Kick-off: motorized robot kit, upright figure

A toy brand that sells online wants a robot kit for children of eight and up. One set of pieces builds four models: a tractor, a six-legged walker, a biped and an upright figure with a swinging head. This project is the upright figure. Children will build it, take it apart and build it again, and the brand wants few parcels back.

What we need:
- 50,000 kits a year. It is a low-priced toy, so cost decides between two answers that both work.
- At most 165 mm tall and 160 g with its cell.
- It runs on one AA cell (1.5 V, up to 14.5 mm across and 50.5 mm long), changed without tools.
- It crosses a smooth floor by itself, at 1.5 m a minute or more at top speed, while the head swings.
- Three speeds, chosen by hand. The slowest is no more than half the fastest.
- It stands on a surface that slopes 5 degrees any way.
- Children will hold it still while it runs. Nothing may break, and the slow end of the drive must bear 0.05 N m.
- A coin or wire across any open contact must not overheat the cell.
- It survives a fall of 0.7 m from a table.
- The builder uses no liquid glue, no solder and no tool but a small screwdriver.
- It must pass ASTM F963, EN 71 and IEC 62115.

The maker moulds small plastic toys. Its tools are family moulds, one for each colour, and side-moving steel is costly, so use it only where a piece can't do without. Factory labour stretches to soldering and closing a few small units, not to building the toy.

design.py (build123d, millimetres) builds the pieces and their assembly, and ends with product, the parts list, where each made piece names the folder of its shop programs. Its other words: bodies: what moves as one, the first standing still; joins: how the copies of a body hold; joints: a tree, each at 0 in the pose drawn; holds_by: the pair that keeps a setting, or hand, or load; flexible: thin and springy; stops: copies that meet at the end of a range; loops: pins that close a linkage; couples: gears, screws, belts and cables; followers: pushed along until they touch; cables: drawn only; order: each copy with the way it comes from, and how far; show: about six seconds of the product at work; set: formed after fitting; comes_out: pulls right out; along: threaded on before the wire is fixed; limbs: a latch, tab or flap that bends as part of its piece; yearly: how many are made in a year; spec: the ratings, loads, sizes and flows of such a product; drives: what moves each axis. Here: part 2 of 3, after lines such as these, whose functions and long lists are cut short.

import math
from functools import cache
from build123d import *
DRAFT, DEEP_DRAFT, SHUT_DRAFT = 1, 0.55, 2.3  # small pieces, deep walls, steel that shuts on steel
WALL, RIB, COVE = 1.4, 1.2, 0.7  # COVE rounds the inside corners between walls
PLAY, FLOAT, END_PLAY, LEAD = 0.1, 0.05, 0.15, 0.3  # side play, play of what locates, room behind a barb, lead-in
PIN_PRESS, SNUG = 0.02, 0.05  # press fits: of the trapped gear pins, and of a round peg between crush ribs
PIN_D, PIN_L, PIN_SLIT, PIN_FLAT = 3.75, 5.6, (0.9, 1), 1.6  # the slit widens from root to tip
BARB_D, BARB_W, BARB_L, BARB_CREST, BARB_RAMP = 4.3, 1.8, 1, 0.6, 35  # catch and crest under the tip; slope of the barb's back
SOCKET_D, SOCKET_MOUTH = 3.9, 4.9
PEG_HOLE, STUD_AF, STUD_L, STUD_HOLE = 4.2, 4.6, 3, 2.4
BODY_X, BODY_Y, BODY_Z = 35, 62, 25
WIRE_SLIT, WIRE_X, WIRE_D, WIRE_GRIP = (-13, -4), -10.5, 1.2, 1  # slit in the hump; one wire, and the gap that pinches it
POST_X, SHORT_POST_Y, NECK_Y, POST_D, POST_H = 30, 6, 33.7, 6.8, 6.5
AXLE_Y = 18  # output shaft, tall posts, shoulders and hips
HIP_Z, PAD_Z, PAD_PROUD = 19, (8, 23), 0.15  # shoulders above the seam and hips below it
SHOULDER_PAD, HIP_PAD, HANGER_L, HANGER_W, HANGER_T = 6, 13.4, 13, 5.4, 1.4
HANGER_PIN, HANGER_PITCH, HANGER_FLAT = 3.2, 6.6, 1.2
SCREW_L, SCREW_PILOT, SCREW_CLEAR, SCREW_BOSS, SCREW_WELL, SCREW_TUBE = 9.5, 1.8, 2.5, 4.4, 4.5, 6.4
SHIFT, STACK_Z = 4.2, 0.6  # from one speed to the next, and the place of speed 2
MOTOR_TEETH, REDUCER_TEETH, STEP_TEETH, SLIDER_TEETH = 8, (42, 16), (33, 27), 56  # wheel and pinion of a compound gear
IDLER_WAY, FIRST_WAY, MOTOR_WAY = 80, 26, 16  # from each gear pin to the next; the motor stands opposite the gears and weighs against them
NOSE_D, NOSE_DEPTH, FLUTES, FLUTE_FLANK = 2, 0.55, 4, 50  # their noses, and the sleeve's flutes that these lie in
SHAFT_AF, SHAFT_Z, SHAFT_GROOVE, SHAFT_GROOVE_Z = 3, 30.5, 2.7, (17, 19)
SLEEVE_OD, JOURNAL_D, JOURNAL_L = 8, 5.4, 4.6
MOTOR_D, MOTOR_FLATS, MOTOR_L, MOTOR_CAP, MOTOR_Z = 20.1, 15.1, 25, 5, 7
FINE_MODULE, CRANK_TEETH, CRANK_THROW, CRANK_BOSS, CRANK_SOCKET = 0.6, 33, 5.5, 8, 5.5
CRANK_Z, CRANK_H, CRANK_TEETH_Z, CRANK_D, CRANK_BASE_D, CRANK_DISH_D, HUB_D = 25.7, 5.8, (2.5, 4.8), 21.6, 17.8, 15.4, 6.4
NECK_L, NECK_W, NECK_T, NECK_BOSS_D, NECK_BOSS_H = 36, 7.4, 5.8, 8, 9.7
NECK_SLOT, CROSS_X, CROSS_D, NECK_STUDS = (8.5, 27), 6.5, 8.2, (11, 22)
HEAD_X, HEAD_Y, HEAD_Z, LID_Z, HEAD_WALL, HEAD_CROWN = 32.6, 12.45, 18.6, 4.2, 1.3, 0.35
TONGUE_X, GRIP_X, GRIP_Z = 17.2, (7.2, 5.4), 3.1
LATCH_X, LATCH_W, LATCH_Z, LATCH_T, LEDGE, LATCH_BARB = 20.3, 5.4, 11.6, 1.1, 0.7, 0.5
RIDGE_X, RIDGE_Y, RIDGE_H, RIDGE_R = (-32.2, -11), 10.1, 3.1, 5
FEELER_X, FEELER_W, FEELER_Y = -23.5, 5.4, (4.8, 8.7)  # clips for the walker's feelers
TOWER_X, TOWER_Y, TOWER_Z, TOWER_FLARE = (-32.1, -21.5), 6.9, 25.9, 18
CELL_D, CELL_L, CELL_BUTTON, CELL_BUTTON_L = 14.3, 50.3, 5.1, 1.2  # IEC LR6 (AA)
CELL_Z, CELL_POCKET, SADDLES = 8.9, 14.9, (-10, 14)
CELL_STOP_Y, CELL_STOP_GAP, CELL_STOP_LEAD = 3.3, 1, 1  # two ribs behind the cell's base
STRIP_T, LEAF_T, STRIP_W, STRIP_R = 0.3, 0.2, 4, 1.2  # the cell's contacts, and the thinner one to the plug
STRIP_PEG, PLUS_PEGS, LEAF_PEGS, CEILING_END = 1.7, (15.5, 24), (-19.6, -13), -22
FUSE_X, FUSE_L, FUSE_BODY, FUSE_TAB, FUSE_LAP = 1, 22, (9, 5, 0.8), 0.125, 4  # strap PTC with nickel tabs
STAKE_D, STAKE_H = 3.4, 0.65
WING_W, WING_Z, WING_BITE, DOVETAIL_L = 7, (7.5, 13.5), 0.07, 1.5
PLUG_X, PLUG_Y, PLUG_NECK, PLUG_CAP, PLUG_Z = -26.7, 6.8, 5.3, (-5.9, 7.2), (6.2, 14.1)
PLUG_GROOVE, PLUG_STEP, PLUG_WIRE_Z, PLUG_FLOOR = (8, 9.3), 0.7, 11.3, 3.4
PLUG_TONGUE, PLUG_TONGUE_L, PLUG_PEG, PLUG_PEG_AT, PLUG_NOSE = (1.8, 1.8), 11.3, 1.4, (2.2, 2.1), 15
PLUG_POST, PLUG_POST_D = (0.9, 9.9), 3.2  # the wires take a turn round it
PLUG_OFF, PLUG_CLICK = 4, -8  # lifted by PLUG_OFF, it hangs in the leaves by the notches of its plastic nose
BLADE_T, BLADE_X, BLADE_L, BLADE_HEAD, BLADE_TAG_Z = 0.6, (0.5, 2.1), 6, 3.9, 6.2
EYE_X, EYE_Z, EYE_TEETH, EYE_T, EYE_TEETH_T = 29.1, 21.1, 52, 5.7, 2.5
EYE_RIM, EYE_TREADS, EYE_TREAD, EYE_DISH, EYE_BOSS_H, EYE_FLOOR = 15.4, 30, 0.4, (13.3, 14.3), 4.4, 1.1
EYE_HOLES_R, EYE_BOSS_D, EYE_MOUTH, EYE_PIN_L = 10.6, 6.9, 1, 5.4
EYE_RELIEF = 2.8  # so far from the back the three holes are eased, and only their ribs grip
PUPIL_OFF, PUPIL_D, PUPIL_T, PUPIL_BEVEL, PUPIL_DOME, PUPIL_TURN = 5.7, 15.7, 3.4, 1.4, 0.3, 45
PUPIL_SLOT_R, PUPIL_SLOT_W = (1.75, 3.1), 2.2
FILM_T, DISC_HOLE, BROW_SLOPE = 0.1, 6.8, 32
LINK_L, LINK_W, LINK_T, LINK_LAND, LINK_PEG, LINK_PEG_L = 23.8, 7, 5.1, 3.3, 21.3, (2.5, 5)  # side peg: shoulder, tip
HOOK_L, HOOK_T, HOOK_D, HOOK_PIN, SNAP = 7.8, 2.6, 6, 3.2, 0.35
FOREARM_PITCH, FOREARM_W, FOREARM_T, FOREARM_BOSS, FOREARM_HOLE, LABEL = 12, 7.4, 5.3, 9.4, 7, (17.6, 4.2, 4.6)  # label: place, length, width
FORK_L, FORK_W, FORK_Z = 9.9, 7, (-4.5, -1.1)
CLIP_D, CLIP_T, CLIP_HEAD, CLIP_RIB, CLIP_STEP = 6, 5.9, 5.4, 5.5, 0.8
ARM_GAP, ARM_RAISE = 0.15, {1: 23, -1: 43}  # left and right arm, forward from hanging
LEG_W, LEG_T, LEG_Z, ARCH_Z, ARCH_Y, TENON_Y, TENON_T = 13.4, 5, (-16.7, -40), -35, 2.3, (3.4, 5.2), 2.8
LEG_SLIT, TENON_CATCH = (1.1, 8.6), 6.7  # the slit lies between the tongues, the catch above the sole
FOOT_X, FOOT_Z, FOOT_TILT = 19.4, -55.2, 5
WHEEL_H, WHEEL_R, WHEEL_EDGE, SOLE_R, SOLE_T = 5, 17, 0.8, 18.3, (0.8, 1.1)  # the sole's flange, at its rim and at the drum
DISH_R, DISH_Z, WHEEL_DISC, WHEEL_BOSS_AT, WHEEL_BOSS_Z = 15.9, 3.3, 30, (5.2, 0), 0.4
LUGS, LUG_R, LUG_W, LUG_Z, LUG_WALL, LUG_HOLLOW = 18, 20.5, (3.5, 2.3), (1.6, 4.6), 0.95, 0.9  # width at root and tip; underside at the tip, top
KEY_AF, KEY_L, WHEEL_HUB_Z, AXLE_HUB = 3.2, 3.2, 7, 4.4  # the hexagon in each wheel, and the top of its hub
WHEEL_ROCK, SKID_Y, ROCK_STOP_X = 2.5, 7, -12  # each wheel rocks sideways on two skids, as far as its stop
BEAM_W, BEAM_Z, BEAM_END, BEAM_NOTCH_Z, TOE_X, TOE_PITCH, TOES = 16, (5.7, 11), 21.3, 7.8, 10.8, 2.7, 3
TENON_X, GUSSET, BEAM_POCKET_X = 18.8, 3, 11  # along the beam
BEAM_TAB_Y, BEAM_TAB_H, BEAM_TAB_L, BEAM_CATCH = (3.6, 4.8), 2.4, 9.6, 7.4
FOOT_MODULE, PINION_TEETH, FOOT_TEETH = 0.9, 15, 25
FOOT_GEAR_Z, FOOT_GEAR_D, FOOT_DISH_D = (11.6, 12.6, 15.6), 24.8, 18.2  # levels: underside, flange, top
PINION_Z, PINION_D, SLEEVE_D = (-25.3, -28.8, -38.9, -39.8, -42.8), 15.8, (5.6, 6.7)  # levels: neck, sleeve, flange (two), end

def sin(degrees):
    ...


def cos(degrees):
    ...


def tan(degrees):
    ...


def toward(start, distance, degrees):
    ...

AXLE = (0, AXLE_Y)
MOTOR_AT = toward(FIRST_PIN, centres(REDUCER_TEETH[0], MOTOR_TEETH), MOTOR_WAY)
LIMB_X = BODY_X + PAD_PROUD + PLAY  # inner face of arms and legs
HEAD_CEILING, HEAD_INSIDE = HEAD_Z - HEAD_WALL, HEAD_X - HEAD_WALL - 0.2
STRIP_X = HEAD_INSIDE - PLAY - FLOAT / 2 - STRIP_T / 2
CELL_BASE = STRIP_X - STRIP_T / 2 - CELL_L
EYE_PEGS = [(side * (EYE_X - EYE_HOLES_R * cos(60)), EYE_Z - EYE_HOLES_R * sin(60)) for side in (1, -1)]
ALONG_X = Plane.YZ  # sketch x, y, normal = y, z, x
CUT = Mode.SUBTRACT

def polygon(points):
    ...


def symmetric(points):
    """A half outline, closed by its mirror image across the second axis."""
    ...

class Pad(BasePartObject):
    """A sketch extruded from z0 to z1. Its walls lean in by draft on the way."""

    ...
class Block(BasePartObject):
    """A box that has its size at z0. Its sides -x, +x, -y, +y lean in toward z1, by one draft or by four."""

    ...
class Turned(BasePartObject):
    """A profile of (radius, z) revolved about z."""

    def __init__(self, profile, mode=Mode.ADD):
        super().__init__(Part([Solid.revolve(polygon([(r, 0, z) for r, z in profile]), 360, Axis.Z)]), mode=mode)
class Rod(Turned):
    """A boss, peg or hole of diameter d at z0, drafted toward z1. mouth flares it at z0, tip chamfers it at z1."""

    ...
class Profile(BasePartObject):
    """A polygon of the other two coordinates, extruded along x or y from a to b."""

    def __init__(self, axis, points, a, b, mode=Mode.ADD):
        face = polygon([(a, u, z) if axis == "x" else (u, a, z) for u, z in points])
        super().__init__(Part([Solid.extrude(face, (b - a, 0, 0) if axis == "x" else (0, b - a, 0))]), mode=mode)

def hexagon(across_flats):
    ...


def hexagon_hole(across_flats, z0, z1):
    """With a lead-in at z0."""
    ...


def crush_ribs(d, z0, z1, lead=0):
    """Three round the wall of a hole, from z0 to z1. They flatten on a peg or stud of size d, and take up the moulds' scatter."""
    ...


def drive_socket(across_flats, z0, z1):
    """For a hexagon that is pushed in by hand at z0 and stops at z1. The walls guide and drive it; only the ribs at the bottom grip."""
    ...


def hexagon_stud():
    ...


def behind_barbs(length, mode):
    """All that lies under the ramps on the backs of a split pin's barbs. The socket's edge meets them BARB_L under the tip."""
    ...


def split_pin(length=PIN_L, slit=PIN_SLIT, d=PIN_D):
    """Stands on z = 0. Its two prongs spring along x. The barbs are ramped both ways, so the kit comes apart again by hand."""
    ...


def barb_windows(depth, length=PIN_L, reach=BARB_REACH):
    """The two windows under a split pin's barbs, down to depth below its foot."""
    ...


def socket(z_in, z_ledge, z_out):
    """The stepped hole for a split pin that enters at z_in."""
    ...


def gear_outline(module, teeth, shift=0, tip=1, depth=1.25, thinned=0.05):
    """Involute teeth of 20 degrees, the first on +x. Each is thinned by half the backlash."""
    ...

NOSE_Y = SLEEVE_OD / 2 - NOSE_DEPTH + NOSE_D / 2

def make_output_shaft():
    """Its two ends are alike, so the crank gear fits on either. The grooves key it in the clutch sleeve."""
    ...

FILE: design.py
def make_clutch_sleeve():
    """Moulded on the output shaft. Its journals turn in the shells, and its shoulders set the shaft's height."""
    shoulder, apex, out = BODY_Z - JOURNAL_L, NOSE_Y - (NOSE_D + FLOAT / 2) / 2 / sin(FLUTE_FLANK), SLEEVE_OD / 2 + PLAY
    with BuildPart() as sleeve:
        for d, end in ((SLEEVE_OD, shoulder), (JOURNAL_D, BODY_Z)):
            with BuildPart():
                for way in (1, -1):
                    Rod(d, 0, way * end, tip=0.2)
                Block(FLOAT - d / 2, d / 2 - FLOAT, -d, d, -end, end, mode=Mode.INTERSECT)  # flats keep the mould's seam off the bores
        with PolarLocations(0, FLUTES, 180 / FLUTES):
            Pad(polygon([(apex, 0), *[(out, side * (out - apex) * tan(FLUTE_FLANK)) for side in (-1, 1)]]), -shoulder, shoulder, mode=CUT)
        add(make_output_shaft(), mode=CUT)
    return sleeve.part


def make_screw():
    """Pan head tapping screw 2.2 x 9.5."""
    with BuildPart() as screw:
        Turned([(0, -SCREW_L), (0.2, -SCREW_L), (1.1, 1.75 - SCREW_L), (1.1, 0), (2.1, 0), (2.1, 1.05), (1.4, 1.8), (0, 1.8)])
        with PolarLocations(0, 2, 0, 180):
            Block(-1.1, 1.1, -0.25, 0.25, 1.8, 0.7, (30, 30, 0, 0), mode=CUT)
    return screw.part


# ---------------------------------------------------------------- neck

CRANK_PIN = Pos(0, -CRANK_THROW, CRANK_H)


def make_crank_gear():
    with BuildPart() as gear:
        Rod(CRANK_BASE_D, CRANK_TEETH_Z[0], 0, 2 * DRAFT)
        Pad(gear_outline(FINE_MODULE, CRANK_TEETH), *CRANK_TEETH_Z)
        Rod(CRANK_D, CRANK_TEETH_Z[1], CRANK_H)
        with BuildPart(mode=CUT):  # the dish, less hub, spare socket and the crank pin's boss
            Rod(CRANK_DISH_D, CRANK_H, RIB, DRAFT)
            Rod(HUB_D - 0.6, CRANK_H, 0, -DRAFT, mode=CUT)
            with Locations(CRANK_PIN):
                Rod(CRANK_BOSS, 0, -CRANK_H, -DRAFT, mode=CUT)
            with Locations((0, CRANK_SOCKET)):
                Rod(HUB_D, CRANK_H, 0, -DRAFT, mode=CUT)
        with Locations((0, CRANK_SOCKET)):
            Rod(PEG_HOLE, CRANK_H, RIB, DRAFT, mode=CUT)
        with Locations((0, -CRANK_THROW)):  # cored from below
            Rod(PEG_HOLE, 0, CRANK_H - WALL, DRAFT, mode=CUT)
        drive_socket(SHAFT_AF, 0, SHAFT_Z - CRANK_Z)
        with Locations(CRANK_PIN):
            add(split_pin())
            add(barb_windows(CRANK_H), mode=CUT)
    return gear.part


NECK_LEDGE = PIN_L - BARB_L - PLAY - FLOAT
SLOT_LEDGE = NECK_LEDGE - PLAY  # lower by the output shaft's end play
CROSS_PINS = [Pos(side * CROSS_X, 0, NECK_T) for side in (1, -1)]


def make_neck_link():
    """Pivots at its cross. The crank pin runs in the slot, and the head sits in the hexagon socket."""
    with BuildPart() as link:
        with BuildSketch() as outline:
            with Locations((0, (NECK_STUDS[1] - NECK_L) / 2)):
                SlotCenterToCenter(NECK_L + NECK_STUDS[1], NECK_W, rotation=90)
            SlotCenterToCenter(2 * CROSS_X, CROSS_D)
        Pad(outline.sketch, 0, NECK_T, DEEP_DRAFT)
        fillet(link.edges().group_by(Axis.Z)[-1], LEAD)
        with Locations((0, -NECK_L)):
            Rod(NECK_BOSS_D, 0, NECK_BOSS_H, DEEP_DRAFT, tip=0.2)
            hexagon_hole(STUD_AF + PLAY, NECK_BOSS_H, NECK_BOSS_H - STUD_L - 0.5)
            crush_ribs(STUD_AF, NECK_BOSS_H - LEAD, NECK_BOSS_H - STUD_L - 0.5)
            Pad(hexagon(STUD_AF), 0, NECK_BOSS_H - STUD_L - 0.5 - RIB, DRAFT, mode=CUT)
        for width, z0, z1 in ((SOCKET_D, 0, SLOT_LEDGE), (SOCKET_MOUTH, SLOT_LEDGE, NECK_T)):
            with BuildSketch() as slot:
                with Locations((0, -sum(NECK_SLOT) / 2)):
                    SlotCenterToCenter(NECK_SLOT[1] - NECK_SLOT[0], width, rotation=90)
            Pad(slot.sketch, z0, z1, -DEEP_DRAFT, mode=CUT)
        socket(0, NECK_LEDGE, NECK_T)
        with BuildSketch() as channel:
            with Locations((0, (NECK_STUDS[1] + 6) / 2)):
                SlotCenterToCenter(NECK_STUDS[1] - 6, NECK_W - 2 * WALL, rotation=90)
        Pad(channel.sketch, 0, NECK_T - WALL, DRAFT, mode=CUT)
        with Locations(*[(0, y, NECK_T) for y in NECK_STUDS]):
            add(hexagon_stud())
        with Locations(*CROSS_PINS):
            add(split_pin())
            add(barb_windows(NECK_T), mode=CUT)
    return link.part


# ---------------------------------------------------------------- head

LATCHES = [(x, side) for x in (LATCH_X, -LATCH_X) for side in (1, -1)]
LEDGE_Y, LEDGE_W = HEAD_Y - HEAD_WALL - LEDGE, LATCH_W + 2 * LEAD
STAKES = [(x, STRIP_T) for x in PLUS_PEGS] + [(x, LEAF_T) for x in LEAF_PEGS]


def head_plan(inset=0):
    """The box's outline at the lid, with the same crowned ends. It runs on past the front, which is cut upright."""
    x, y = HEAD_X - inset, HEAD_Y - inset
    return polygon([(x, 0), (x - HEAD_CROWN, y), (HEAD_CROWN - x, y), (-x, 0), (2 * HEAD_CROWN - x, -2 * y), (x - 2 * HEAD_CROWN, -2 * y)])


@cache
def ledge_windows():
    """In the box's top, over each ledge that the lid latches on."""
    with BuildPart() as windows:
        for x, side in LATCHES:
            with Locations(Pos(x, 0) * Rot(0, 0, 90 - 90 * side)):
                Block(-LEDGE_W / 2, LEDGE_W / 2, LEDGE_Y - 0.5, HEAD_Y - HEAD_WALL, LATCH_Z, HEAD_Z,
                      (-SHUT_DRAFT, -SHUT_DRAFT, -SHUT_DRAFT, -DEEP_DRAFT))
    return windows.part

@cache
def battery_box_as_moulded():
    inner_y, grow = HEAD_Y - HEAD_WALL, -DEEP_DRAFT
    tongue_x, tongue_y = BLADE_X[1] + PLAY, PLUG_TONGUE[1] + PLAY
    with BuildPart() as box:
        Pad(head_plan(), LID_Z, HEAD_Z, DEEP_DRAFT)
        Block(-HEAD_X, HEAD_X, -3 * HEAD_Y, -HEAD_Y, 0, TOWER_Z, mode=CUT)  # only the front is upright, as the slide for the eye pegs forms it
        Block(*TOWER_X, -TOWER_Y, TOWER_Y, TOWER_Z, HEAD_Z, (grow, -TOWER_FLARE, -DRAFT, -DRAFT))
        for side in (1, -1):  # tongues that flank the lid, each with a finger notch
            edge = [(TONGUE_X, LID_Z), (TONGUE_X - LID_Z * tan(DRAFT), 0), (GRIP_X[0], 0), (GRIP_X[1], GRIP_Z)]
            Profile("y", symmetric(edge), side * inner_y, side * HEAD_Y)
        rear = [(HEAD_Y, LID_Z), (HEAD_Y - (LID_Z + 1) * tan(DRAFT), -1), (HEAD_Y + 1, -1)]
        Profile("x", rear, -HEAD_X, HEAD_X, mode=CUT)  # the rear tongue leans in from the lid's edge, where the mould parts
        Block(-HEAD_X, HEAD_X, -inner_y, inner_y, LID_Z, 0, -DRAFT, mode=CUT)
        with BuildPart(mode=CUT) as room:  # the room inside, less its ribs
            Block(-HEAD_INSIDE, HEAD_INSIDE, -inner_y, inner_y, LID_Z, HEAD_CEILING, DEEP_DRAFT)
            fillet(room.edges().group_by(Axis.Z)[1] + room.edges().group_by(Axis.Z)[-1], COVE)
            with BuildPart() as tower:
                Block(0.3 - HEAD_INSIDE, TOWER_X[1] - RIB, RIB - TOWER_Y, TOWER_Y - RIB, TOWER_Z - RIB, HEAD_CEILING - 1, (grow, -TOWER_FLARE, grow, grow))
                fillet(tower.edges().group_by(Axis.Z)[1] + tower.edges().group_by(Axis.Z)[-1], COVE)
            Block(CEILING_END, 0, -STRIP_W / 2, STRIP_W / 2, HEAD_CEILING, TOWER_Z, grow, mode=CUT)  # backs the plug contact up to its leaf
            for side in (1, -1):
                Block(PLUG_X - 0.6, PLUG_X + 0.6, side * (tongue_y + 0.1), side * HEAD_Y, HEAD_CEILING + 1, TOWER_Z, grow, mode=CUT)
                for x in SADDLES:
                    add(saddle(x, side), mode=CUT)
                wing, lip, outer = WING_W / 2, DOVETAIL_L - STRIP_X, WING_W / 2 + HEAD_WALL  # dovetail for the minus contact
                flank = [(-HEAD_X, wing + 0.9), (STRIP_T / 2 - STRIP_X, wing - WING_BITE), (lip, wing - DOVETAIL_L / 2), (lip, outer), (-HEAD_X, outer)]
                Pad(polygon([(x, side * y) for x, y in flank]), WING_Z[1], WING_Z[0] - 1, DEEP_DRAFT, mode=CUT)
                Block(-HEAD_X, lip, side * (STRIP_W / 2 + LEAD), side * outer, WING_Z[1], TOWER_Z, grow, mode=CUT)
                add(cell_stop(side, lip), mode=CUT)
            for x, side in LATCHES:
                Block(x - LEDGE_W / 2, x + LEDGE_W / 2, side * LEDGE_Y, side * HEAD_Y, LATCH_Z - 2, LATCH_Z, mode=CUT)
        add(ledge_windows(), mode=CUT)
        Block(PLUG_X - tongue_x, PLUG_X + tongue_x, -tongue_y, tongue_y, TOWER_Z - RIB - PLAY, TOWER_Z, mode=CUT)
        for x, strip_t in STAKES:
            with Locations((x, 0)):
                Rod(STRIP_PEG, HEAD_CEILING, HEAD_CEILING - strip_t - STAKE_H * (STAKE_D / STRIP_PEG) ** 2, tip=0.2)
        with Locations(*[Plane((x, -HEAD_Y, z), z_dir=(0, -1, 0)) for x, z in EYE_PEGS]):
            Rod(PEG_HOLE, 0, EYE_BOSS_H - EYE_MOUTH, tip=LEAD)
    return box.part


def make_battery_box():
    with BuildPart() as box:
        add(battery_box_as_moulded())
        for x, strip_t in STAKES:  # the pegs are heat-staked over the contacts
            with Locations((x, 0, HEAD_CEILING - strip_t)):
                Rod(STAKE_D, 0, CELL_Z - HEAD_CEILING, mode=CUT)
                Rod(STAKE_D, 0, -STAKE_H)
    return box.part


def saddle(x, side):
    """Half of a rib that cradles the cell. The contacts and the fuse run between the halves."""
    pocket, mouth = CELL_POCKET / 2, CELL_POCKET / 2 + 0.4
    with BuildPart() as rib:
        Block(x - RIB / 2, x + RIB / 2, side * (STRIP_W / 2 + 0.8), side * HEAD_Y, CELL_Z - 1.5, HEAD_Z, -DEEP_DRAFT)
        with Locations(ALONG_X.location * Pos(0, CELL_Z)):
            Rod(CELL_POCKET, x - RIB, x + RIB, mode=CUT)
        Profile("x", [(pocket, CELL_Z), (mouth, CELL_Z - 2), (-mouth, CELL_Z - 2), (-pocket, CELL_Z)], x - RIB, x + RIB, mode=CUT)
    return rib.part


def cell_stop(side, lip):
    """A rib from the dovetail's lip, beside the spring. The cell's base lands on it before the spring can take a set."""
    inner, outer = side * CELL_STOP_Y, side * (CELL_STOP_Y + RIB)
    with BuildPart() as rib:
        Block(lip - LEAD, CELL_BASE - CELL_STOP_GAP, inner, outer, WING_Z[0] - 1, TOWER_Z, (0, -2 * DRAFT, -DEEP_DRAFT, -DEEP_DRAFT))
        chamfer(rib.edges().group_by(Axis.Z)[0].sort_by(Axis.X)[-1], CELL_STOP_LEAD)
    return rib.part


def lid_pan(inset):
    """The lid's pan, or the room inside it."""
    with BuildPart() as pan:
        for y, crown in ((inset - HEAD_Y, HEAD_CROWN), (0, 0), (HEAD_Y - inset, HEAD_CROWN)):
            with BuildSketch(Plane.XZ.offset(y)) as section:
                with Locations((0, inset)):
                    Rectangle(2 * (HEAD_X - crown - inset), 2 * LID_Z, align=(Align.CENTER, Align.MIN))
                fillet(section.vertices().group_by(Axis.Y)[0], LID_Z + PLAY - inset)
        loft(ruled=True)
        Block(-HEAD_X - 1, HEAD_X + 1, inset - HEAD_Y + 0.01, HEAD_Y - inset - 0.01, LID_Z, -1, DRAFT, mode=Mode.INTERSECT)
    return pan.part


def lid_ridge(inset):
    """The ridge under the pan, or the room inside it."""
    with BuildPart() as ridge:
        Block(RIDGE_X[0] + inset, RIDGE_X[1] - inset, inset - RIDGE_Y, RIDGE_Y - inset, LID_Z, inset - RIDGE_H, (8, 25, 36, 36))
        fillet(ridge.edges().group_by(Axis.Z)[0].sort_by(Axis.X)[0], RIDGE_R - inset)
        if inset:
            fillet(ridge.edges().group_by(Axis.Z)[0].filter_by(Axis.X), COVE)
    return ridge.part


@cache
def lid_windows():
    """Over the two clips that hold the walker's feelers."""
    with BuildPart() as windows:
        for turn in (0, 180):
            with Locations(Pos(FEELER_X, 0) * Rot(0, 0, turn)):
                Block(-FEELER_W / 2 - PLAY, FEELER_W / 2 + PLAY, FEELER_Y[0], FEELER_Y[1] + PLAY, 1 - RIDGE_H, LID_Z, -SHUT_DRAFT)
    return windows.part


@cache
def latch_channels():
    """Down the lid's sides, under each barb."""
    with BuildPart() as channels:
        for x, side in LATCHES:
            with Locations(Pos(x, 0) * Rot(0, 0, 90 - 90 * side)):
                Block(-LATCH_W / 2 - FLOAT, LATCH_W / 2 + FLOAT, LEDGE_Y - PLAY, HEAD_Y + 0.5, LATCH_Z + LATCH_BARB, -1,
                      (-SHUT_DRAFT, -SHUT_DRAFT, -DEEP_DRAFT, -SHUT_DRAFT))
    return channels.part


def make_battery_lid():
    """Its four latches are ramped both ways: the box pulls off by the finger notches when the cell is changed."""
    side_y, arm, crest, tip = HEAD_Y - HEAD_WALL - PLAY, LEDGE_Y - PLAY, LATCH_Z + LATCH_BARB, LATCH_Z + 2.4
    stem = [(arm - LATCH_T - 2 * PLAY, LID_Z), (arm, LID_Z), (arm, crest), (arm - LEAD, tip), (arm - LATCH_T, tip)]
    barb = [(arm - LEAD, LATCH_Z - LEAD), (arm + LATCH_BARB, crest), (arm + LATCH_BARB, crest + LEAD), (arm - LEAD, tip)]
    foot, pan = LATCH_W / 2 + 1.7, HEAD_X + 1
    bays = [(-pan, pan, stem[0][0]), (foot - LATCH_X, LATCH_X - foot, side_y - RIB),
            *[(end * (LATCH_X + foot), end * pan, side_y) for end in (1, -1)]]  # between the latches' feet, amid them and beyond them
    with BuildPart() as lid:
        add([lid_pan(0), lid_ridge(0)])
        for side in (1, -1):  # room for the box's tongues
            Block(-LATCH_X, LATCH_X, side * side_y, side * (HEAD_Y + 1), LID_Z, -1, -DRAFT, mode=CUT)
        with BuildPart(mode=CUT):
            for x0, x1, y in bays:
                with BuildPart() as bay:
                    Block(x0, x1, -y, y, LID_Z, HEAD_WALL, DRAFT)
                    fillet(bay.edges().group_by(Axis.Z)[0].filter_by(Axis.X), COVE)
            add(lid_pan(HEAD_WALL), mode=Mode.INTERSECT)
            add(lid_ridge(HEAD_WALL))
            for x in SADDLES:
                Block(x - RIB / 2, x + RIB / 2, -4, 4, CELL_Z - CELL_D / 2, 0, -DRAFT, mode=CUT)
            Block(2 - STRIP_X, 2 + RIB - STRIP_X, -FEELER_Y[1], FEELER_Y[1], 2.25, -RIDGE_H, -DRAFT, mode=CUT)  # under the spring contact
        for x, side in LATCHES:
            Profile("x", [(side * y, z) for y, z in stem], x - LATCH_W / 2, x + LATCH_W / 2)
        add(latch_channels(), mode=CUT)
        for x, side in LATCHES:
            Profile("x", [(side * y, z) for y, z in barb], x - LATCH_W / 2, x + LATCH_W / 2)
        Block(FEELER_X - FEELER_W / 2, FEELER_X + FEELER_W / 2, -FEELER_Y[1], FEELER_Y[1], 1 - RIDGE_H, -RIDGE_H)
        add(lid_windows(), mode=CUT)
        with Locations(Rot(180, 0, 0)):
            add(hexagon_stud())
    return lid.part


def make_cell():
    with BuildPart() as cell:
        Rod(CELL_D, 0, CELL_L - CELL_BUTTON_L)
        chamfer(cell.edges().filter_by(GeomType.CIRCLE), 0.4)
        Rod(CELL_BUTTON, CELL_L - CELL_BUTTON_L, CELL_L)
    return cell.part


# The contact strips. Each runs from its origin by steps of (straight, bend, straight, ...).
BEND_R, FLARE = STRIP_R + STRIP_T / 2, 1.5
LEAF_L, LEAF_LEAN, MINUS_LEAN, SPRING_L, SPRING_RISE = 3.4, 10, 15, 5.2, 65
LEAF_FREE, MINUS_FREE, SPRING_FREE = -5, 3, -19  # degrees further when free: the spring follows a cell 1.3 mm shorter
PLUS_END, LEAF_START = (FUSE_X + side * (FUSE_L / 2 - FUSE_LAP) for side in (1, -1))
LEAF_RUN = LEAF_START - (PLUG_X + BLADE_X[1] + LEAF_T / 2 + BEND_R + LEAF_L * sin(LEAF_LEAN))
MINUS_LEAF = (PLUG_X - BLADE_X[1] + STRIP_X - STRIP_T / 2 - 2 * BEND_R * (1 - cos(MINUS_LEAN))) / sin(MINUS_LEAN)
SPRING_RUN = CELL_BASE + STRIP_X - STRIP_T / 2 - 2 * BEND_R - SPRING_L * cos(SPRING_RISE)
PLUS_UP = (HEAD_CEILING - STRIP_T / 2 - BEND_R - CELL_Z, 90, STRIP_X - BEND_R - PLUS_END)
PLUS_DOWN = (3.4,)
LEAF_STEPS = (LEAF_RUN, LEAF_LEAN - 90, LEAF_L, -40, FLARE)
MINUS_UP = (4.8, -MINUS_LEAN, MINUS_LEAF, 40, FLARE)
MINUS_DOWN = (5.1, 90, SPRING_RUN, SPRING_RISE, SPRING_L, 50, FLARE)


def strip(steps, heading, thickness=STRIP_T):
    """A bent strip that starts at the origin, with its section in the x-z plane."""
    point, sides = (0, 0), ([], [])

    def beside(p, way, side):
        x, z = toward(p, side * thickness / 2, way + 90)
        return x, -STRIP_W / 2, z

    for k, step in enumerate(steps):
        if k % 2:
            square = math.copysign(90, step)
            centre = toward(point, BEND_R, heading + square)
            stops = [(toward(centre, BEND_R, heading + turn - square), heading + turn) for turn in (0, step / 2, step)]
        else:
            stops = [(point, heading), (toward(point, step, heading), heading)]
        for edges, side in zip(sides, (1, -1)):
            edges.append((Edge.make_three_point_arc if k % 2 else Edge.make_line)(*(beside(*stop, side) for stop in stops)))
        point, heading = stops[-1]
    ends = [Edge.make_line(sides[0][k] @ t, sides[1][k] @ t) for k, t in ((0, 0), (-1, 1))]
    return Solid.extrude(Face(Wire(sides[0] + sides[1] + ends)), (0, STRIP_W, 0))


def make_plus_contact():
    """From the cell's button along the box's ceiling to the fuse. The box's end wall backs it, and the minus spring presses the cell on it."""
    with BuildPart() as contact:
        add([strip(PLUS_UP, 90), strip(PLUS_DOWN, -90)])
        with Locations(*[(x - STRIP_X, 0) for x in PLUS_PEGS]):
            Rod(STRIP_PEG + PLAY, HEAD_CEILING - CELL_Z + 1, HEAD_CEILING - CELL_Z - 1, mode=CUT)
    return contact.part


def make_fuse():
    """Under the box's ceiling, which is z = 0. Its two tabs are soldered under the contacts."""
    with BuildPart() as fuse:
        with Locations((0, 0, -FLOAT - FUSE_BODY[2] / 2)):
            Box(*FUSE_BODY)
        for end, strip_t in ((FUSE_L / 2, STRIP_T), (-FUSE_L / 2, LEAF_T)):
            Block(0, end, -STRIP_W / 2, STRIP_W / 2, -strip_t, -strip_t - FUSE_TAB)
    return fuse.part


def make_plug_contact():
    """From the fuse along the box's ceiling to a leaf on the plug. It is staked close beside the leaf."""
    with BuildPart() as contact:
        add(strip(LEAF_STEPS, 180, LEAF_T))
        with Locations(*[(x - LEAF_START, 0) for x in LEAF_PEGS]):
            Rod(STRIP_PEG + PLAY, -1, 1, mode=CUT)
    return contact.part


def make_minus_contact():
    """A spring on the cell's base and a leaf on the plug. Its wings bite into the box's dovetail."""
    with BuildPart() as contact:
        add([strip(MINUS_UP, 90), strip(MINUS_DOWN, -90)])
        Block(-STRIP_T / 2, STRIP_T / 2, -WING_W / 2, WING_W / 2, WING_Z[0] - CELL_Z, WING_Z[1] - CELL_Z)
    return contact.part


BLADE_HOLES = [(PLUG_PEG + 2 * PLAY, PLUG_PEG_AT), (WIRE_D + PLAY, (PLUG_PEG_AT[0], BLADE_TAG_Z))]  # for the peg and the wire


def blade_outline(grown=0):
    """The blade at +x, seen along y."""
    inner, edge, head, tip = BLADE_X[0] - grown, BLADE_X[1] + grown, BLADE_HEAD + grown, -BLADE_L - grown
    foot, top = 0.5 - grown, BLADE_TAG_Z + 1.5
    return [(inner, tip), (edge - LEAD, tip), (edge, tip + LEAD / tan(PLUG_NOSE)), (edge, foot), (head, foot), (head, top), (inner, top)]


def make_plug_blade():
    with BuildPart() as blade:
        Pad(polygon(blade_outline()), 0, BLADE_T)
        for d, centre in BLADE_HOLES:
            with Locations(centre):
                Rod(d, 0, BLADE_T, mode=CUT)
    return blade.part


@cache
def plug_room():
    """Where the wires are soldered on, less the post that anchors them, and the notch that pinches them."""
    (waist, top), neck, cap = PLUG_Z, PLUG_NECK - RIB, PLUG_CAP[1] - RIB
    with BuildPart() as room:
        outline = [(-neck, PLUG_FLOOR), (neck, PLUG_FLOOR), (neck, waist + 1), (cap, waist + 2), (cap, top - RIB), (-neck, top - RIB)]
        Pad(polygon(outline), 0, PLUG_Y - PLUG_STEP - RIB + PLAY, DRAFT)
        with Locations(PLUG_POST):
            Rod(PLUG_POST_D, 0, PLUG_Y, -DRAFT, mode=CUT)
        Block(cap - 1, PLUG_CAP[1] + LEAD, PLUG_WIRE_Z - WIRE_GRIP / 2, PLUG_WIRE_Z + WIRE_GRIP / 2, 0, 2)
    return room.part


@cache
def blade_beds():
    with BuildPart() as beds:
        for side in (1, -1):
            Pad(polygon([(side * x, y) for x, y in blade_outline(FLOAT)]), 0, BLADE_T)
    return beds.part


@cache
def plug_half():
    """The front half of the switch plug, on its seam: y is up, z toward the front."""
    (x0, x1), (waist, top), (low, high), sunk = PLUG_CAP, PLUG_Z, PLUG_GROOVE, PLUG_Y - PLUG_STEP
    with BuildPart() as half:
        outline = [(-PLUG_NECK, 0), (PLUG_NECK, 0), (PLUG_NECK, waist), (x1, waist + 0.8), (x1, top - 0.4), (x1 - 0.4, top),
                   (x0, top), (x0, waist), (-PLUG_NECK, waist - 0.6)]
        Pad(polygon(outline), 0, PLUG_Y, DRAFT)
        Profile("x", [(low, PLUG_Y), (low + 0.2, sunk), (high, sunk), (high + 0.2, PLUG_Y)], x0 - 1, x1 + 1, mode=CUT)  # finger groove
        Profile("x", [(high + 0.5, PLUG_Y), (top, sunk), (top, PLUG_Y)], x0 - 1, x1 + 1, mode=CUT)
        shank, nose = PLUG_TONGUE[0], BLADE_X[1]  # the blades stand proud of the tongue's shank, and flush with its nose
        tongue = [(shank, 0.5), (shank, -BLADE_L - PLAY), (nose, PLUG_CLICK + 1), (shank, PLUG_CLICK), (nose, PLUG_CLICK - 1),
                  (nose - (PLUG_TONGUE_L + PLUG_CLICK - 1) * tan(PLUG_NOSE), -PLUG_TONGUE_L)]
        Pad(polygon(symmetric(tongue)), 0, PLUG_TONGUE[1])
        add(plug_room(), mode=CUT)
    return half.part


PLUG_PEGS = [(side * PLUG_PEG_AT[0], PLUG_PEG_AT[1]) for side in (1, -1)] + [PLUG_POST]


def make_switch_plug_front():
    with BuildPart() as half:
        add(plug_half())
        add(blade_beds(), mode=CUT)
        for centre, mouth in zip(PLUG_PEGS, (BLADE_T, BLADE_T, 0)):
            with Locations(centre):
                Rod(PLUG_PEG - SNUG / 2, mouth, PLUG_FLOOR + 1, mouth=0.2, mode=CUT)
                crush_ribs(PLUG_PEG, mouth + LEAD, PLUG_FLOOR + 1)
    return half.part


def make_switch_plug_back():
    with BuildPart() as half:
        add(plug_half().mirror(Plane.XY))
        with Locations(*PLUG_PEGS):
            Rod(PLUG_PEG, 0, PLUG_FLOOR, tip=0.2)
    return half.part


EYE_PIN = Rot(180, 0, 0) * Rot(0, 0, 150)  # on the eye's back, for the other models
PUPIL_AT = toward((0, 0), PUPIL_OFF, -60)


def make_eye_gear():
    """Its back on z = 0. Of its three holes one takes the head's peg and one the brow's."""
    with BuildPart() as eye:
        Pad(gear_outline(FINE_MODULE, EYE_TEETH), 0, EYE_TEETH_T)
        tread = [toward((0, 0), r, 360 * (k + part) / EYE_TREADS)
                 for k in range(EYE_TREADS) for r, part in ((EYE_RIM + EYE_TREAD, 0), (EYE_RIM, 0.85))]
        Pad(polygon(tread), EYE_TEETH_T, EYE_T, DEEP_DRAFT)
        with BuildPart(mode=CUT):
            Rod(2 * EYE_DISH[1], EYE_T, EYE_BOSS_H, DRAFT)
            Rod(2 * EYE_DISH[0], EYE_BOSS_H, EYE_FLOOR, DRAFT)
            with PolarLocations(EYE_HOLES_R, 3):
                Rod(EYE_BOSS_D, EYE_BOSS_H, 0, -DRAFT, mode=CUT)
            with Locations(PUPIL_AT):
                Rod(HUB_D, EYE_BOSS_H, 0, -DRAFT, mode=CUT)
        with PolarLocations(EYE_HOLES_R, 3):
            Rod(PEG_HOLE - SNUG, 0, EYE_BOSS_H, mode=CUT)
            Rod(PEG_HOLE + PLAY, 0, EYE_RELIEF, mode=CUT)
            crush_ribs(PEG_HOLE, 0, EYE_BOSS_H - EYE_MOUTH)
            Rod(SOCKET_MOUTH, EYE_BOSS_H, EYE_BOSS_H - EYE_MOUTH, mode=CUT)
        with Locations(PUPIL_AT):
            socket(EYE_BOSS_H, 1.5, 0)
        with Locations(EYE_PIN):
            add(split_pin(EYE_PIN_L))
            add(barb_windows(EYE_FLOOR + PLAY, EYE_PIN_L), mode=CUT)
    return eye.part


def eye_disc_outline():
    with BuildSketch() as disc:
        Circle(EYE_DISH[0] - 0.3)
        with PolarLocations(EYE_HOLES_R, 3):
            Circle(EYE_BOSS_D / 2 + 0.2, mode=CUT)
        with Locations(PUPIL_AT):
            Circle(DISC_HOLE / 2, mode=CUT)
    return disc.sketch


def make_eye_disc():
    with BuildPart() as disc:
        Pad(eye_disc_outline(), 0, FILM_T)
    return disc.part


PUPIL_PIN_L = PUPIL_T - RIB + EYE_BOSS_H - 1.5 + END_PLAY + BARB_L


@cache
def pupil_slots():
    """Two curved slots through the pupil's face, which free the barbs of its pin."""
    floor, out = RIB - PUPIL_T, -PUPIL_T - PUPIL_DOME
    crest = floor + PUPIL_PIN_L - BARB_CREST
    with BuildPart() as slots:
        Block(-PUPIL_D, PUPIL_D, -PUPIL_SLOT_W / 2, PUPIL_SLOT_W / 2, crest, out, -SHUT_DRAFT)
        Rod(2 * PUPIL_SLOT_R[1], crest, out, -SHUT_DRAFT, mode=Mode.INTERSECT)
        Rod(2 * PUPIL_SLOT_R[0], crest, out, DEEP_DRAFT, mode=CUT)
        behind_barbs(floor + PUPIL_PIN_L, Mode.INTERSECT)
    return slots.part


def make_pupil():
    """Its rim on z = 0 and its domed face below."""
    r, floor = PUPIL_D / 2, RIB - PUPIL_T
    face = r - PUPIL_BEVEL
    dome = (face ** 2 + PUPIL_DOME ** 2) / (2 * PUPIL_DOME)
    with BuildPart() as pupil:
        Turned([(0, -PUPIL_T - 1), (face - PUPIL_BEVEL, -PUPIL_T - 1), (r - FLOAT, 1 - PUPIL_T), (r, 0), (r - RIB, 0),
                (r - RIB - FLOAT, floor + 0.6), (r - 2, floor), (0, floor)])
        with Locations((0, 0, dome - PUPIL_T - PUPIL_DOME)):
            Sphere(dome, rotation=(0, 90, 90), mode=Mode.INTERSECT)
        with Locations((0, 0, floor)):
            add(split_pin(PUPIL_PIN_L))
        add(pupil_slots(), mode=CUT)
    return pupil.part


# ---------------------------------------------------------------- arms

THROAT = HOOK_PIN / 2 - SNAP  # from the axis of one of the clip's pins to a jaw that snaps over it


def make_link():
    """Upper arm and brow. Origin amid the first socket; the hook and the side peg face +y."""
    half, hook, stem = LINK_T / 2, LINK_L + HOOK_L, HOOK_PIN / 2 + FLOAT
    with BuildPart() as link:
        with BuildSketch() as outline:
            Circle(LINK_W / 2)
            Rectangle(LINK_L + 4.2, LINK_W, align=(Align.MIN, Align.CENTER))
        with BuildSketch() as channel:
            with Locations((LINK_L / 2, 0)):
                Rectangle(LINK_L, LINK_W - 2 * RIB)
            with Locations((0, 0), (LINK_L, 0)):
                Circle(LINK_W / 2 - PLAY, mode=CUT)
        with BuildSketch() as claw:
            with Locations((hook, 0)):
                Circle(HOOK_D / 2)
            Polygon((LINK_L + 4, -LINK_W / 2 + 0.1), (hook, -HOOK_D / 2), (hook, 2.4), (LINK_L + 4, 2.4), align=None)
            with Locations((hook, 0)):
                Circle(HOOK_PIN / 2 + FLOAT, mode=CUT)
                Polygon((-stem, 0), (THROAT, 0), (THROAT, 1.5), (stem + SNAP, HOOK_PIN), (-stem - SNAP, HOOK_PIN), (-stem, 1.5), align=None, mode=CUT)
        for way in (1, -1):
            Pad(outline.sketch, 0, way * half, DEEP_DRAFT)
        fillet(link.edges().group_by(Axis.Z)[0] + link.edges().group_by(Axis.Z)[-1], 0.25)
        Pad(claw.sketch, -HOOK_T / 2, HOOK_T / 2)
        for way in (1, -1):
            Pad(channel.sketch, way * half, way * RIB / 2, DRAFT, mode=CUT)
            with Locations((0, 0), (LINK_L, 0)):
                Rod(SOCKET_MOUTH, way * half, way * LINK_LAND / 2, DRAFT, mode=CUT)
        with Locations((0, 0), (LINK_L, 0)):
            Rod(SOCKET_D, -half, half, mode=CUT)
        with Locations(Plane((LINK_PEG, LINK_W / 2, 0), z_dir=(0, 1, 0))):
            Rod(SOCKET_MOUTH - 2 * PLAY, -0.5, LINK_PEG_L[0])
            Rod(PEG_HOLE, 0, LINK_PEG_L[1], tip=LEAD)
    return link.part


ELBOW_PIN_L = ARM_GAP + (LINK_T + LINK_LAND) / 2 + FLOAT + BARB_L


def make_right_forearm():
    """Its flat face on z = 0, with the elbow's split pin at the origin and the fork toward +y."""
    small, large, hand = (k * FOREARM_PITCH for k in (1, 2, 3))
    middle = -FOREARM_T / 2
    with BuildPart() as arm:
        with BuildSketch() as outline:
            with Locations((hand / 2, 0)):
                SlotCenterToCenter(hand, FOREARM_W)
            with Locations((0, 0), (large, 0)):
                Circle(FOREARM_BOSS / 2)
        with BuildSketch() as hollow:
            with Locations((hand / 2, 0)):
                SlotCenterToCenter(hand, FOREARM_W - 2 * RIB)
            Circle(FOREARM_BOSS / 2 - RIB)
            with Locations((small, 0)):
                Circle(LINK_W / 2, mode=CUT)
            with Locations((large, 0)):
                Circle(FOREARM_BOSS / 2 - PLAY, mode=CUT)
        with BuildSketch() as fork:
            with Locations((small, LINK_W / 2 - 0.3)):
                Rectangle(FORK_W, FORK_L - LINK_W / 2 + 0.3, align=(Align.CENTER, Align.MIN))
            chamfer(fork.vertices().group_by(Axis.Y)[-1], 0.5)
            with Locations((small, HOOK_L)):
                Circle(HOOK_PIN / 2 + FLOAT, mode=CUT)
                jaw = [(HOOK_PIN / 2 + 0.5, -4), (HOOK_PIN / 2 + 0.5, -2), (THROAT, -1.2), (THROAT, 1.4), (HOOK_PIN / 2 + 0.3, FORK_L - HOOK_L)]
                Polygon(*symmetric(jaw), align=None, mode=CUT)
        for z in (0, -FOREARM_T):
            Pad(outline.sketch, middle, z, DEEP_DRAFT)
        fillet(arm.edges().group_by(Axis.Z)[0] + arm.edges().group_by(Axis.Z)[-1], 0.25)
        Pad(fork.sketch, *FORK_Z)
        Pad(hollow.sketch, -FOREARM_T, -RIB, DRAFT, mode=CUT)
        Rod(STUD_HOLE, -RIB, -RIB - 0.5, tip=0.2)
        for z, way in ((0, 1), (-FOREARM_T, -1)):
            with Locations((large, 0)):
                Rod(FOREARM_HOLE, middle, z, -DRAFT, mode=CUT)
            with Locations((small, 0)):
                Rod(SOCKET_MOUTH, z, middle + way * 0.7, DRAFT, mode=CUT)
        with Locations((small, 0)):
            Rod(SOCKET_D, 0, -FOREARM_T, mode=CUT)
        Block(LABEL[0] - LABEL[1] / 2, LABEL[0] + LABEL[1] / 2, -LABEL[2] / 2, LABEL[2] / 2, 0, -0.2, mode=CUT)  # panel for the part's code, left blank
        with Locations((hand, 0)):
            add(hexagon_stud())
        add(split_pin(ELBOW_PIN_L))
        add(barb_windows(RIB + PLAY, ELBOW_PIN_L), mode=CUT)
    return arm.part


def make_left_forearm():
    with BuildPart() as arm:
        add(make_right_forearm())
        mirror(about=Plane.XZ, mode=Mode.REPLACE)
    return arm.part


def make_elbow_clip():
    """Locks the elbow square: its cross pin snaps into the forearm's fork, its headed pin into the link's hook."""
    neck = [ARM_GAP + (LINK_T + way * (HOOK_T + 0.2)) / 2 for way in (-1, 1)]
    inside = (FORK_Z[0] - PLAY, FORK_Z[1] + PLAY)
    with BuildPart() as clip:
        with BuildSketch() as outline:
            with Locations((FOREARM_PITCH / 2, 0)):
                SlotCenterToCenter(FOREARM_PITCH, CLIP_D)
        Pad(outline.sketch, -CLIP_T, 0)
        fillet(clip.edges().group_by(Axis.Z)[0] + clip.edges().group_by(Axis.Z)[-1], LEAD)
        step = [(CLIP_RIB + RIB, -LEAD), (CLIP_RIB + RIB / 2, CLIP_STEP), (CLIP_RIB - RIB / 2, CLIP_STEP), (CLIP_HEAD / 2, -LEAD)]
        Profile("y", step, -CLIP_D / 2, CLIP_D / 2)
        for side in (1, -1):
            Block(-RIB, CLIP_RIB - RIB / 2, side * RIB / 2, side * CLIP_D, *inside, mode=CUT)
        Block(CLIP_RIB + RIB / 2, FOREARM_PITCH + CLIP_D, -CLIP_D, CLIP_D, *inside, mode=CUT)
        with Locations((FOREARM_PITCH, 0)):
            Rod(HOOK_PIN, *inside)
        Rod(CLIP_HEAD, -LEAD, neck[0])
        Rod(HOOK_PIN, *neck)
        Rod(CLIP_HEAD, neck[1], ARM_GAP + LINK_T, tip=0.2)
    return clip.part


# ---------------------------------------------------------------- legs and feet

FOOT = Pos(FOOT_X, 0, FOOT_Z) * Rot(0, -FOOT_TILT, 0)  # the left foot, from the output's axis
LEG = Pos(LIMB_X + LEG_T / 2, 0, -HIP_Z)

def make_leg():
    """Origin amid the hanger's pins; +x is outward. Two barbed tenons stand square to the tilted beam."""
    top, bottom, arch = LEG_Z[0] + HIP_Z, LEG_Z[1] + HIP_Z, ARCH_Z + HIP_Z
    tongue, cheek = ((HANGER_PITCH + way * (HANGER_PIN + PLAY)) / 2 for way in (-1, 1))
    barb, catch, root = tongue + SNAP, HANGER_FLAT + END_PLAY, -HANGER_W / 2
    slot = [(tongue, root), (tongue + 0.9, root), (tongue + 0.9, 0), (cheek, 0), (cheek, top - LEAD), (cheek + LEAD, top),
            (tongue - 0.2, top), (barb, catch + 0.2), (barb, catch), (tongue, catch)]
    with BuildPart() as leg:
        with BuildSketch() as seats:
            with GridLocations(HANGER_PITCH, 0, 2, 1):
                Circle(HANGER_PIN / 2 + FLOAT)
            Rectangle(LEG_W, HANGER_PIN, align=(Align.CENTER, Align.MIN), mode=CUT)
        with BuildSketch() as outline:
            with Locations((0, (top + bottom) / 2)):
                Rectangle(LEG_W, top - bottom)
            fillet(outline.vertices().group_by(Axis.Y)[-1], 0.5)
            add(seats.sketch, mode=CUT)
            add([polygon([(side * y, z) for y, z in slot][::side]) for side in (1, -1)], mode=CUT)
            Rectangle(*LEG_SLIT, mode=CUT)
            Polygon(*symmetric([(TENON_Y[0], bottom), (ARCH_Y, arch)]), align=None, mode=CUT)
        with Locations(ALONG_X):
            for way in (1, -1):
                Pad(outline.sketch, 0, way * LEG_T / 2, DEEP_DRAFT)
            pocket = [(LEG_W / 2 - RIB, -LEG_SLIT[1] / 2 - RIB), (LEG_W / 2 - RIB, bottom + 2), (TENON_Y[0] + 0.7, bottom + 2), (ARCH_Y + 0.9, arch + RIB)]
            Pad(polygon(symmetric(pocket)), -LEG_T / 2, LEG_T / 2 - RIB, DRAFT, mode=CUT)
        with Locations(LEG.inverse() * FOOT):
            inner, outer, tip, seat = TENON_X - TENON_T / 2, TENON_X + TENON_T / 2, BEAM_Z[0] + PLAY, BEAM_Z[1]
            gusset = [(inner, seat + 2.4), (inner - GUSSET, seat + 0.8), (inner - GUSSET, seat + LEAD), (inner, seat)]
            tenon = [(inner, tip + 0.4), (inner + LEAD, tip), (outer - LEAD, tip), (outer, tip + 0.4), (outer, seat + GUSSET), (inner, seat + GUSSET)]
            flank, ledge = TENON_Y[1], TENON_CATCH - END_PLAY
            hook = [(flank - LEAD, tip), (flank + FLOAT + SNAP, ledge - PLAY), (flank + FLOAT + SNAP, ledge), (flank - LEAD, ledge)]
            for side in (1, -1):
                Profile("y", tenon + gusset, side * TENON_Y[0], side * TENON_Y[1])
                Profile("x", [(side * y, z) for y, z in hook], inner + 2 * LEAD, outer - 2 * LEAD)
    return leg.part


MIDDLE = FOOT.inverse()  # the body's upright axes, seen from the left foot
OTHER_FOOT = MIDDLE * Rot(0, 0, 180) * FOOT
BEAM_JOINT = (BEAM_Z[1] * sin(FOOT_TILT) - FOOT_X) / cos(FOOT_TILT)  # where the beams meet, at their top
BEAM_LEDGE = BEAM_Z[1] - BARB_L - END_PLAY
BEAM_SLOT = (BEAM_TAB_Y[0] - PLAY, BEAM_TAB_Y[1] + SNAP + 2 * PLAY)


@cache
def beam_notches():
    """In the beam's inner end: the way in for the other beam's tab, and the relief under its own."""
    (low, top), (near, far) = BEAM_Z, BEAM_SLOT
    with BuildPart() as notches:
        Block(BEAM_JOINT - 1.5, BEAM_JOINT + 2, near, far, top - RIB, low, -SHUT_DRAFT)
        Block(BEAM_JOINT - BEAM_TAB_L - 1, BEAM_JOINT - 0.1, -far, -near, top - 2, low, -SHUT_DRAFT)
    return notches.part


@cache
def beam_tab():
    """As it lies in the other beam: level, under that one's top. It springs sideways, and its barb hooks behind a rib."""
    inner, outer = BEAM_TAB_Y
    barb = outer + PLAY + SNAP
    with BuildPart() as tab:
        outline = [(-1, inner), (BEAM_TAB_L, inner), (BEAM_TAB_L, outer - LEAD), (BEAM_CATCH + LEAD, barb), (BEAM_CATCH, barb),
                   (BEAM_CATCH, outer), (-1, outer)]
        with Locations(Pos(BEAM_JOINT, 0, BEAM_Z[1]) * Rot(0, FOOT_TILT, 0)):
            Pad(polygon(outline), -RIB - PLAY, -RIB - PLAY - BEAM_TAB_H)
    return tab.part


def make_foot_beam():
    """Hollow from below. The two beams are alike and latch into each other. The wheel under it rocks sideways on two skids, but not
    fore and aft; under load it turns flatter as far as its stop, which halves the lean that the head's swing has to lift the figure from."""
    (low, top), half = BEAM_Z, BEAM_W / 2
    start, catch = BEAM_JOINT - (top - low) * tan(FOOT_TILT), BEAM_JOINT + BEAM_CATCH - END_PLAY
    pocket, skid, bearing = TENON_Y[0] - SNAP - 2 * PLAY, WHEEL_H + FLOAT, WHEEL_HUB_Z + 2 * PLAY
    with BuildPart() as beam:
        Block(start, BEAM_END, -half, half, low, top, (FOOT_TILT, DRAFT, DRAFT, DRAFT))
        fillet([e for e in beam.edges() if abs(e.tangent_at().Z) > 0.9], 0.7)
        fillet(beam.edges().group_by(Axis.Z)[-1], LEAD)
        with BuildPart(mode=CUT):
            Block(BEAM_JOINT + RIB, TENON_X - TENON_T / 2 - WALL, 1.7 - half, half - 1.7, low, top - RIB, DRAFT)
            Rod(HUB_D, bearing, top, -DRAFT, mode=CUT)
            Block(BEAM_POCKET_X - RIB, BEAM_END, -pocket - RIB, pocket + RIB, low, top, -DRAFT, mode=CUT)
            Block(catch - 2, catch, BEAM_TAB_Y[1] + FLOAT, half, top, low, (DRAFT, FOOT_TILT, DRAFT, 0), mode=CUT)
        with Locations((0, SKID_Y), (0, -SKID_Y)):
            Rod(RIB, low, skid)
        with Locations((ROCK_STOP_X, 0)):
            Rod(2 * RIB, top - RIB, skid - ROCK_STOP_X * tan(WHEEL_ROCK), DRAFT, tip=0.6)
        socket(bearing, BEAM_LEDGE, top)
        Block(TENON_X - TENON_T / 2, BEAM_END + 1, -TENON_Y[1] - FLOAT, TENON_Y[1] + FLOAT, BEAM_NOTCH_Z, top, -DRAFT, mode=CUT)
        Block(BEAM_POCKET_X, TENON_X, -pocket, pocket, BEAM_NOTCH_Z, top, -DRAFT, mode=CUT)
        for side in (1, -1):
            for y, z in ((FLOAT, BEAM_NOTCH_Z), (2 * SNAP, TENON_CATCH)):  # mortise, and room for the tenon's barb
                Block(TENON_X - TENON_T / 2, TENON_X + TENON_T / 2, side * (TENON_Y[0] - SNAP - PLAY), side * (TENON_Y[1] + y), low, z, mode=CUT)
            for k in range(TOES):
                x = TOE_X + k * TOE_PITCH
                Block(x - 0.75, x + 0.75, side * (half - 0.8), side * (half + 1), top - 3, top, -DRAFT, mode=CUT)
        add(beam_notches(), mode=CUT)
        Block(catch + LEAD, catch + 3, *BEAM_SLOT, top - RIB - PLAY, top, mode=CUT)  # a screwdriver frees the barb through here
        Block(BEAM_JOINT + 2, BEAM_JOINT + 4, -BEAM_SLOT[1], -BEAM_SLOT[0], top - RIB - PLAY, top, mode=CUT)
        with Locations(OTHER_FOOT):
            add(beam_tab())
    return beam.part


WHEEL_TOP = Pos(0, 0, WHEEL_HUB_Z)
LUG_RISE = (LUG_Z[0] - SOLE_T[0]) / (LUG_R - SOLE_R)  # slope of the lugs' undersides


def lug_outline(inset=0):
    """One lug, on +x. Its straight flanks run from inside the drum to its square tip."""
    slope, root = (LUG_W[0] - LUG_W[1]) / 2 / (LUG_R - WHEEL_R), WHEEL_R - 0.5 - inset
    return [(x, side * (LUG_W[1] / 2 + (LUG_R - x) * slope - inset)) for x, side in ((root, -1), (LUG_R - inset, -1), (LUG_R - inset, 1), (root, 1))]


def make_foot_wheel():
    """Its sole on z = 0. The lugs of the two wheels mesh, and rise outward to clear the other's sole."""
    with BuildPart() as lug:
        with BuildSketch() as block:
            Polygon(*lug_outline(), align=None)
            fillet(block.vertices().group_by(Axis.X)[-1], LEAD)
        Pad(block.sketch, SOLE_T[0], LUG_Z[1], DEEP_DRAFT)
        Pad(polygon(lug_outline(LUG_WALL)), LUG_Z[1], LUG_Z[1] - LUG_HOLLOW, DRAFT, mode=CUT)
        Turned([(SOLE_R, SOLE_T[0]), (SOLE_R + 4, SOLE_T[0]), (SOLE_R + 4, SOLE_T[0] + 4 * LUG_RISE)], mode=CUT)
    with BuildPart() as wheel:
        Rod(2 * WHEEL_R, SOLE_T[0], WHEEL_H, DEEP_DRAFT)
        fillet(wheel.edges().group_by(Axis.Z)[-1], WHEEL_EDGE)
        Turned([(0, 0), (SOLE_R - 0.2, 0), (SOLE_R, LEAD), (SOLE_R, SOLE_T[0]), (WHEEL_R - PLAY, SOLE_T[1]), (0, SOLE_T[1])])
        with PolarLocations(0, LUGS):
            add(lug.part)
        with BuildPart(mode=CUT) as dish:
            Rod(2 * DISH_R, 0, DISH_Z, DRAFT, mouth=LEAD)
            fillet(dish.edges().group_by(Axis.Z)[-1], COVE)
            with Locations(WHEEL_BOSS_AT):  # takes a pupil in the other models
                Rod(HUB_D, WHEEL_BOSS_Z, WHEEL_H, -DRAFT, mode=CUT)
        with Locations(WHEEL_BOSS_AT):
            Rod(SOCKET_D, WHEEL_BOSS_Z, DISH_Z, DRAFT, mouth=LEAD, mode=CUT)
        Rod(HUB_D, WHEEL_H, WHEEL_HUB_Z, DRAFT, tip=LEAD)  # it stands in the beam's hollow
        drive_socket(KEY_AF, WHEEL_HUB_Z, WHEEL_HUB_Z - KEY_L)  # it grips the wheel pin below its slit, so the prongs stay spread
        Rod(STUD_HOLE, WHEEL_H, DISH_Z, mode=CUT)  # under the disc; it clears the wheel pin's gate, and lets the axle be pushed out
    return wheel.part


def wheel_disc_outline():
    with BuildSketch() as disc:
        Circle(WHEEL_DISC / 2)
        with Locations(WHEEL_BOSS_AT):
            Circle(DISC_HOLE / 2, mode=CUT)
    return disc.sketch


def make_wheel_disc():
    with BuildPart() as disc:
        Pad(wheel_disc_outline(), 0, FILM_T)
    return disc.part


@cache
def wheel_key():
    """The hexagon that is pushed into a wheel as far as it goes."""
    with BuildPart() as key:
        Pad(hexagon(KEY_AF), 0, -KEY_L)
        Rod(PIN_D - PLAY, 0, -KEY_L, tip=LEAD, mode=Mode.INTERSECT)
    return key.part


def make_wheel_pin():
    """The idle wheel's axle, from the top of the wheel's hub. Its prongs spring along y, across the hexagon's corners;
    their slit runs on into the hexagon, so they are as long as those of the other split pins."""
    tip, (root, mouth) = BEAM_Z[1] - WHEEL_HUB_Z, PIN_SLIT
    with BuildPart() as pin:
        add(wheel_key())
        add(split_pin(tip), rotation=(0, 0, 90))
        slit = [(root / 2 - LEAD, tip - PIN_L), (root / 2, tip - PIN_L + LEAD), (mouth / 2, tip)]
        Profile("x", symmetric(slit), -PIN_D, PIN_D, mode=CUT)
    return pin.part


def make_foot_gear():
    """In its foot's coordinates. Its axle has the same play in the beam as the wheel pin, so both wheels rock alike."""
    under, flange, top = FOOT_GEAR_Z
    with BuildPart() as gear:
        Rod(FOOT_GEAR_D, flange, under, tip=0.2)
        Pad(gear_outline(FOOT_MODULE, FOOT_TEETH), flange, top)
        with BuildPart(mode=CUT):
            Rod(FOOT_DISH_D, top, flange + 0.2, DRAFT)
            Block(-RIB / 2, RIB / 2, -FOOT_DISH_D, FOOT_DISH_D, top - 0.3, flange, -DRAFT, mode=CUT)
        Rod(AXLE_HUB, under, BEAM_LEDGE + END_PLAY, DRAFT)
        Rod(PIN_D, BEAM_LEDGE + END_PLAY, WHEEL_HUB_Z, DEEP_DRAFT)
        with Locations(WHEEL_TOP):
            add(wheel_key())
    return gear.part


def make_foot_pinion():
    """Its flange's underside on z = 0."""
    neck, sleeve, flange, _, end = (z - PINION_Z[3] for z in PINION_Z)
    with BuildPart() as pinion:
        Rod(PINION_D, 0, flange, tip=0.15)
        Pad(gear_outline(FOOT_MODULE, PINION_TEETH, 0.15, 0.9), 0, end)
        Rod(SLEEVE_D[1], sleeve, flange, -DRAFT)
        Rod(SLEEVE_D[0], neck, sleeve, -DRAFT)
        drive_socket(SHAFT_AF, neck, -SHAFT_Z - PINION_Z[3])
        Rod(SLEEVE_D[1] - 2 * RIB, end, -SHAFT_Z - PINION_Z[3] - RIB, DRAFT, mode=CUT)
        Rod(SLEEVE_D[1] + 2, end, -0.5, DRAFT, mode=CUT)
    return pinion.part


# ---------------------------------------------------------------- places

# At rest the robot stands on its right wheel, which lies flat, so the body leans by the feet's tilt.
UPRIGHT = Rot(0, 0, 180) * MIDDLE * Rot(0, 0, 180) * Pos(0, -AXLE_Y, 0)
OUTPUT = UPRIGHT * Pos(*AXLE)
SIDES = {1: OUTPUT, -1: OUTPUT * Rot(0, 0, 180)}
KNOB = UPRIGHT * Pos(0, 0, STACK_Z + SHIFT)
MOTOR = UPRIGHT * Pos(*MOTOR_AT, MOTOR_Z)
NECK = UPRIGHT * Pos(0, NECK_Y, BODY_Z + POST_H + FLOAT)
HEAD = NECK * Pos(0, -NECK_L, NECK_BOSS_H)
PLUG = HEAD * Pos(PLUG_X, 0, TOWER_Z) * Rot(90, 0, 0)
EYES = {side: HEAD * Pos(side * EYE_X, -HEAD_Y, EYE_Z) * Rot(90, 0, 0) * Rot(0, 0, 30 * side - 30) for side in (1, -1)}
PUPILS = {side: EYES[side] * Pos(*PUPIL_AT, EYE_BOSS_H) * Rot(0, 0, side * PUPIL_TURN + 30 - 30 * side) * Rot(180, 0, 0) for side in (1, -1)}
BROW_Y, BROW_Z = EYE_MOUTH - EYE_BOSS_H - HEAD_Y - LINK_PEG_L[0] - LINK_W / 2, EYE_Z + EYE_HOLES_R * sin(60)
BROWS = {side: HEAD * Pos(x, BROW_Y, BROW_Z) * Rot(0, 90 + side * (90 - BROW_SLOPE), 0) * Pos(-LINK_PEG, 0)
         for side, (x, _) in zip((1, -1), EYE_PEGS)}
ARMS = {side: UPRIGHT * Pos(side * (LIMB_X + LINK_T / 2), AXLE_Y, HIP_Z) * Rot(-angle, 0, 0) * Rot(0, 90, 0) for side, angle in ARM_RAISE.items()}
FOREARMS = {side: ARMS[side] * Location(Plane((LINK_L, 0, side * (LINK_T / 2 + ARM_GAP)), x_dir=(0, -1, 0), z_dir=(0, 0, -side))) for side in (1, -1)}
CLIPS = {side: FOREARMS[side] * Pos(0, -side * HOOK_L) for side in (1, -1)}


def meshed(angle, teeth, way, other_teeth):
    """The angle of a gear that meshes, in the direction way, with one that stands at angle."""
    return way + 180 + 180 / other_teeth - (angle - way) * teeth / other_teeth


STEP_ANGLE = IDLER_WAY + 180 / sum(STEP_TEETH)  # at this angle the gears on one pin all have their teeth in line
SLIDER_ANGLE = meshed(STEP_ANGLE, STEP_TEETH[0], 0, SLIDER_TEETH)
REDUCER_ANGLE = FIRST_WAY + 180 / sum(REDUCER_TEETH)
MOTOR_ANGLE = meshed(REDUCER_ANGLE + 180, REDUCER_TEETH[0], MOTOR_WAY, MOTOR_TEETH)
SHAFT_ANGLE = 30  # its corners in those of the crank gear's socket
SHAFT = OUTPUT * Rot(0, 0, SHAFT_ANGLE)
SLIDER = SHAFT * Pos(0, 0, STACK_Z + SHIFT) * Rot(0, 0, -180 / FLUTES)
WHEEL_ANGLE = 180 + 2 * 360 / FOOT_TEETH
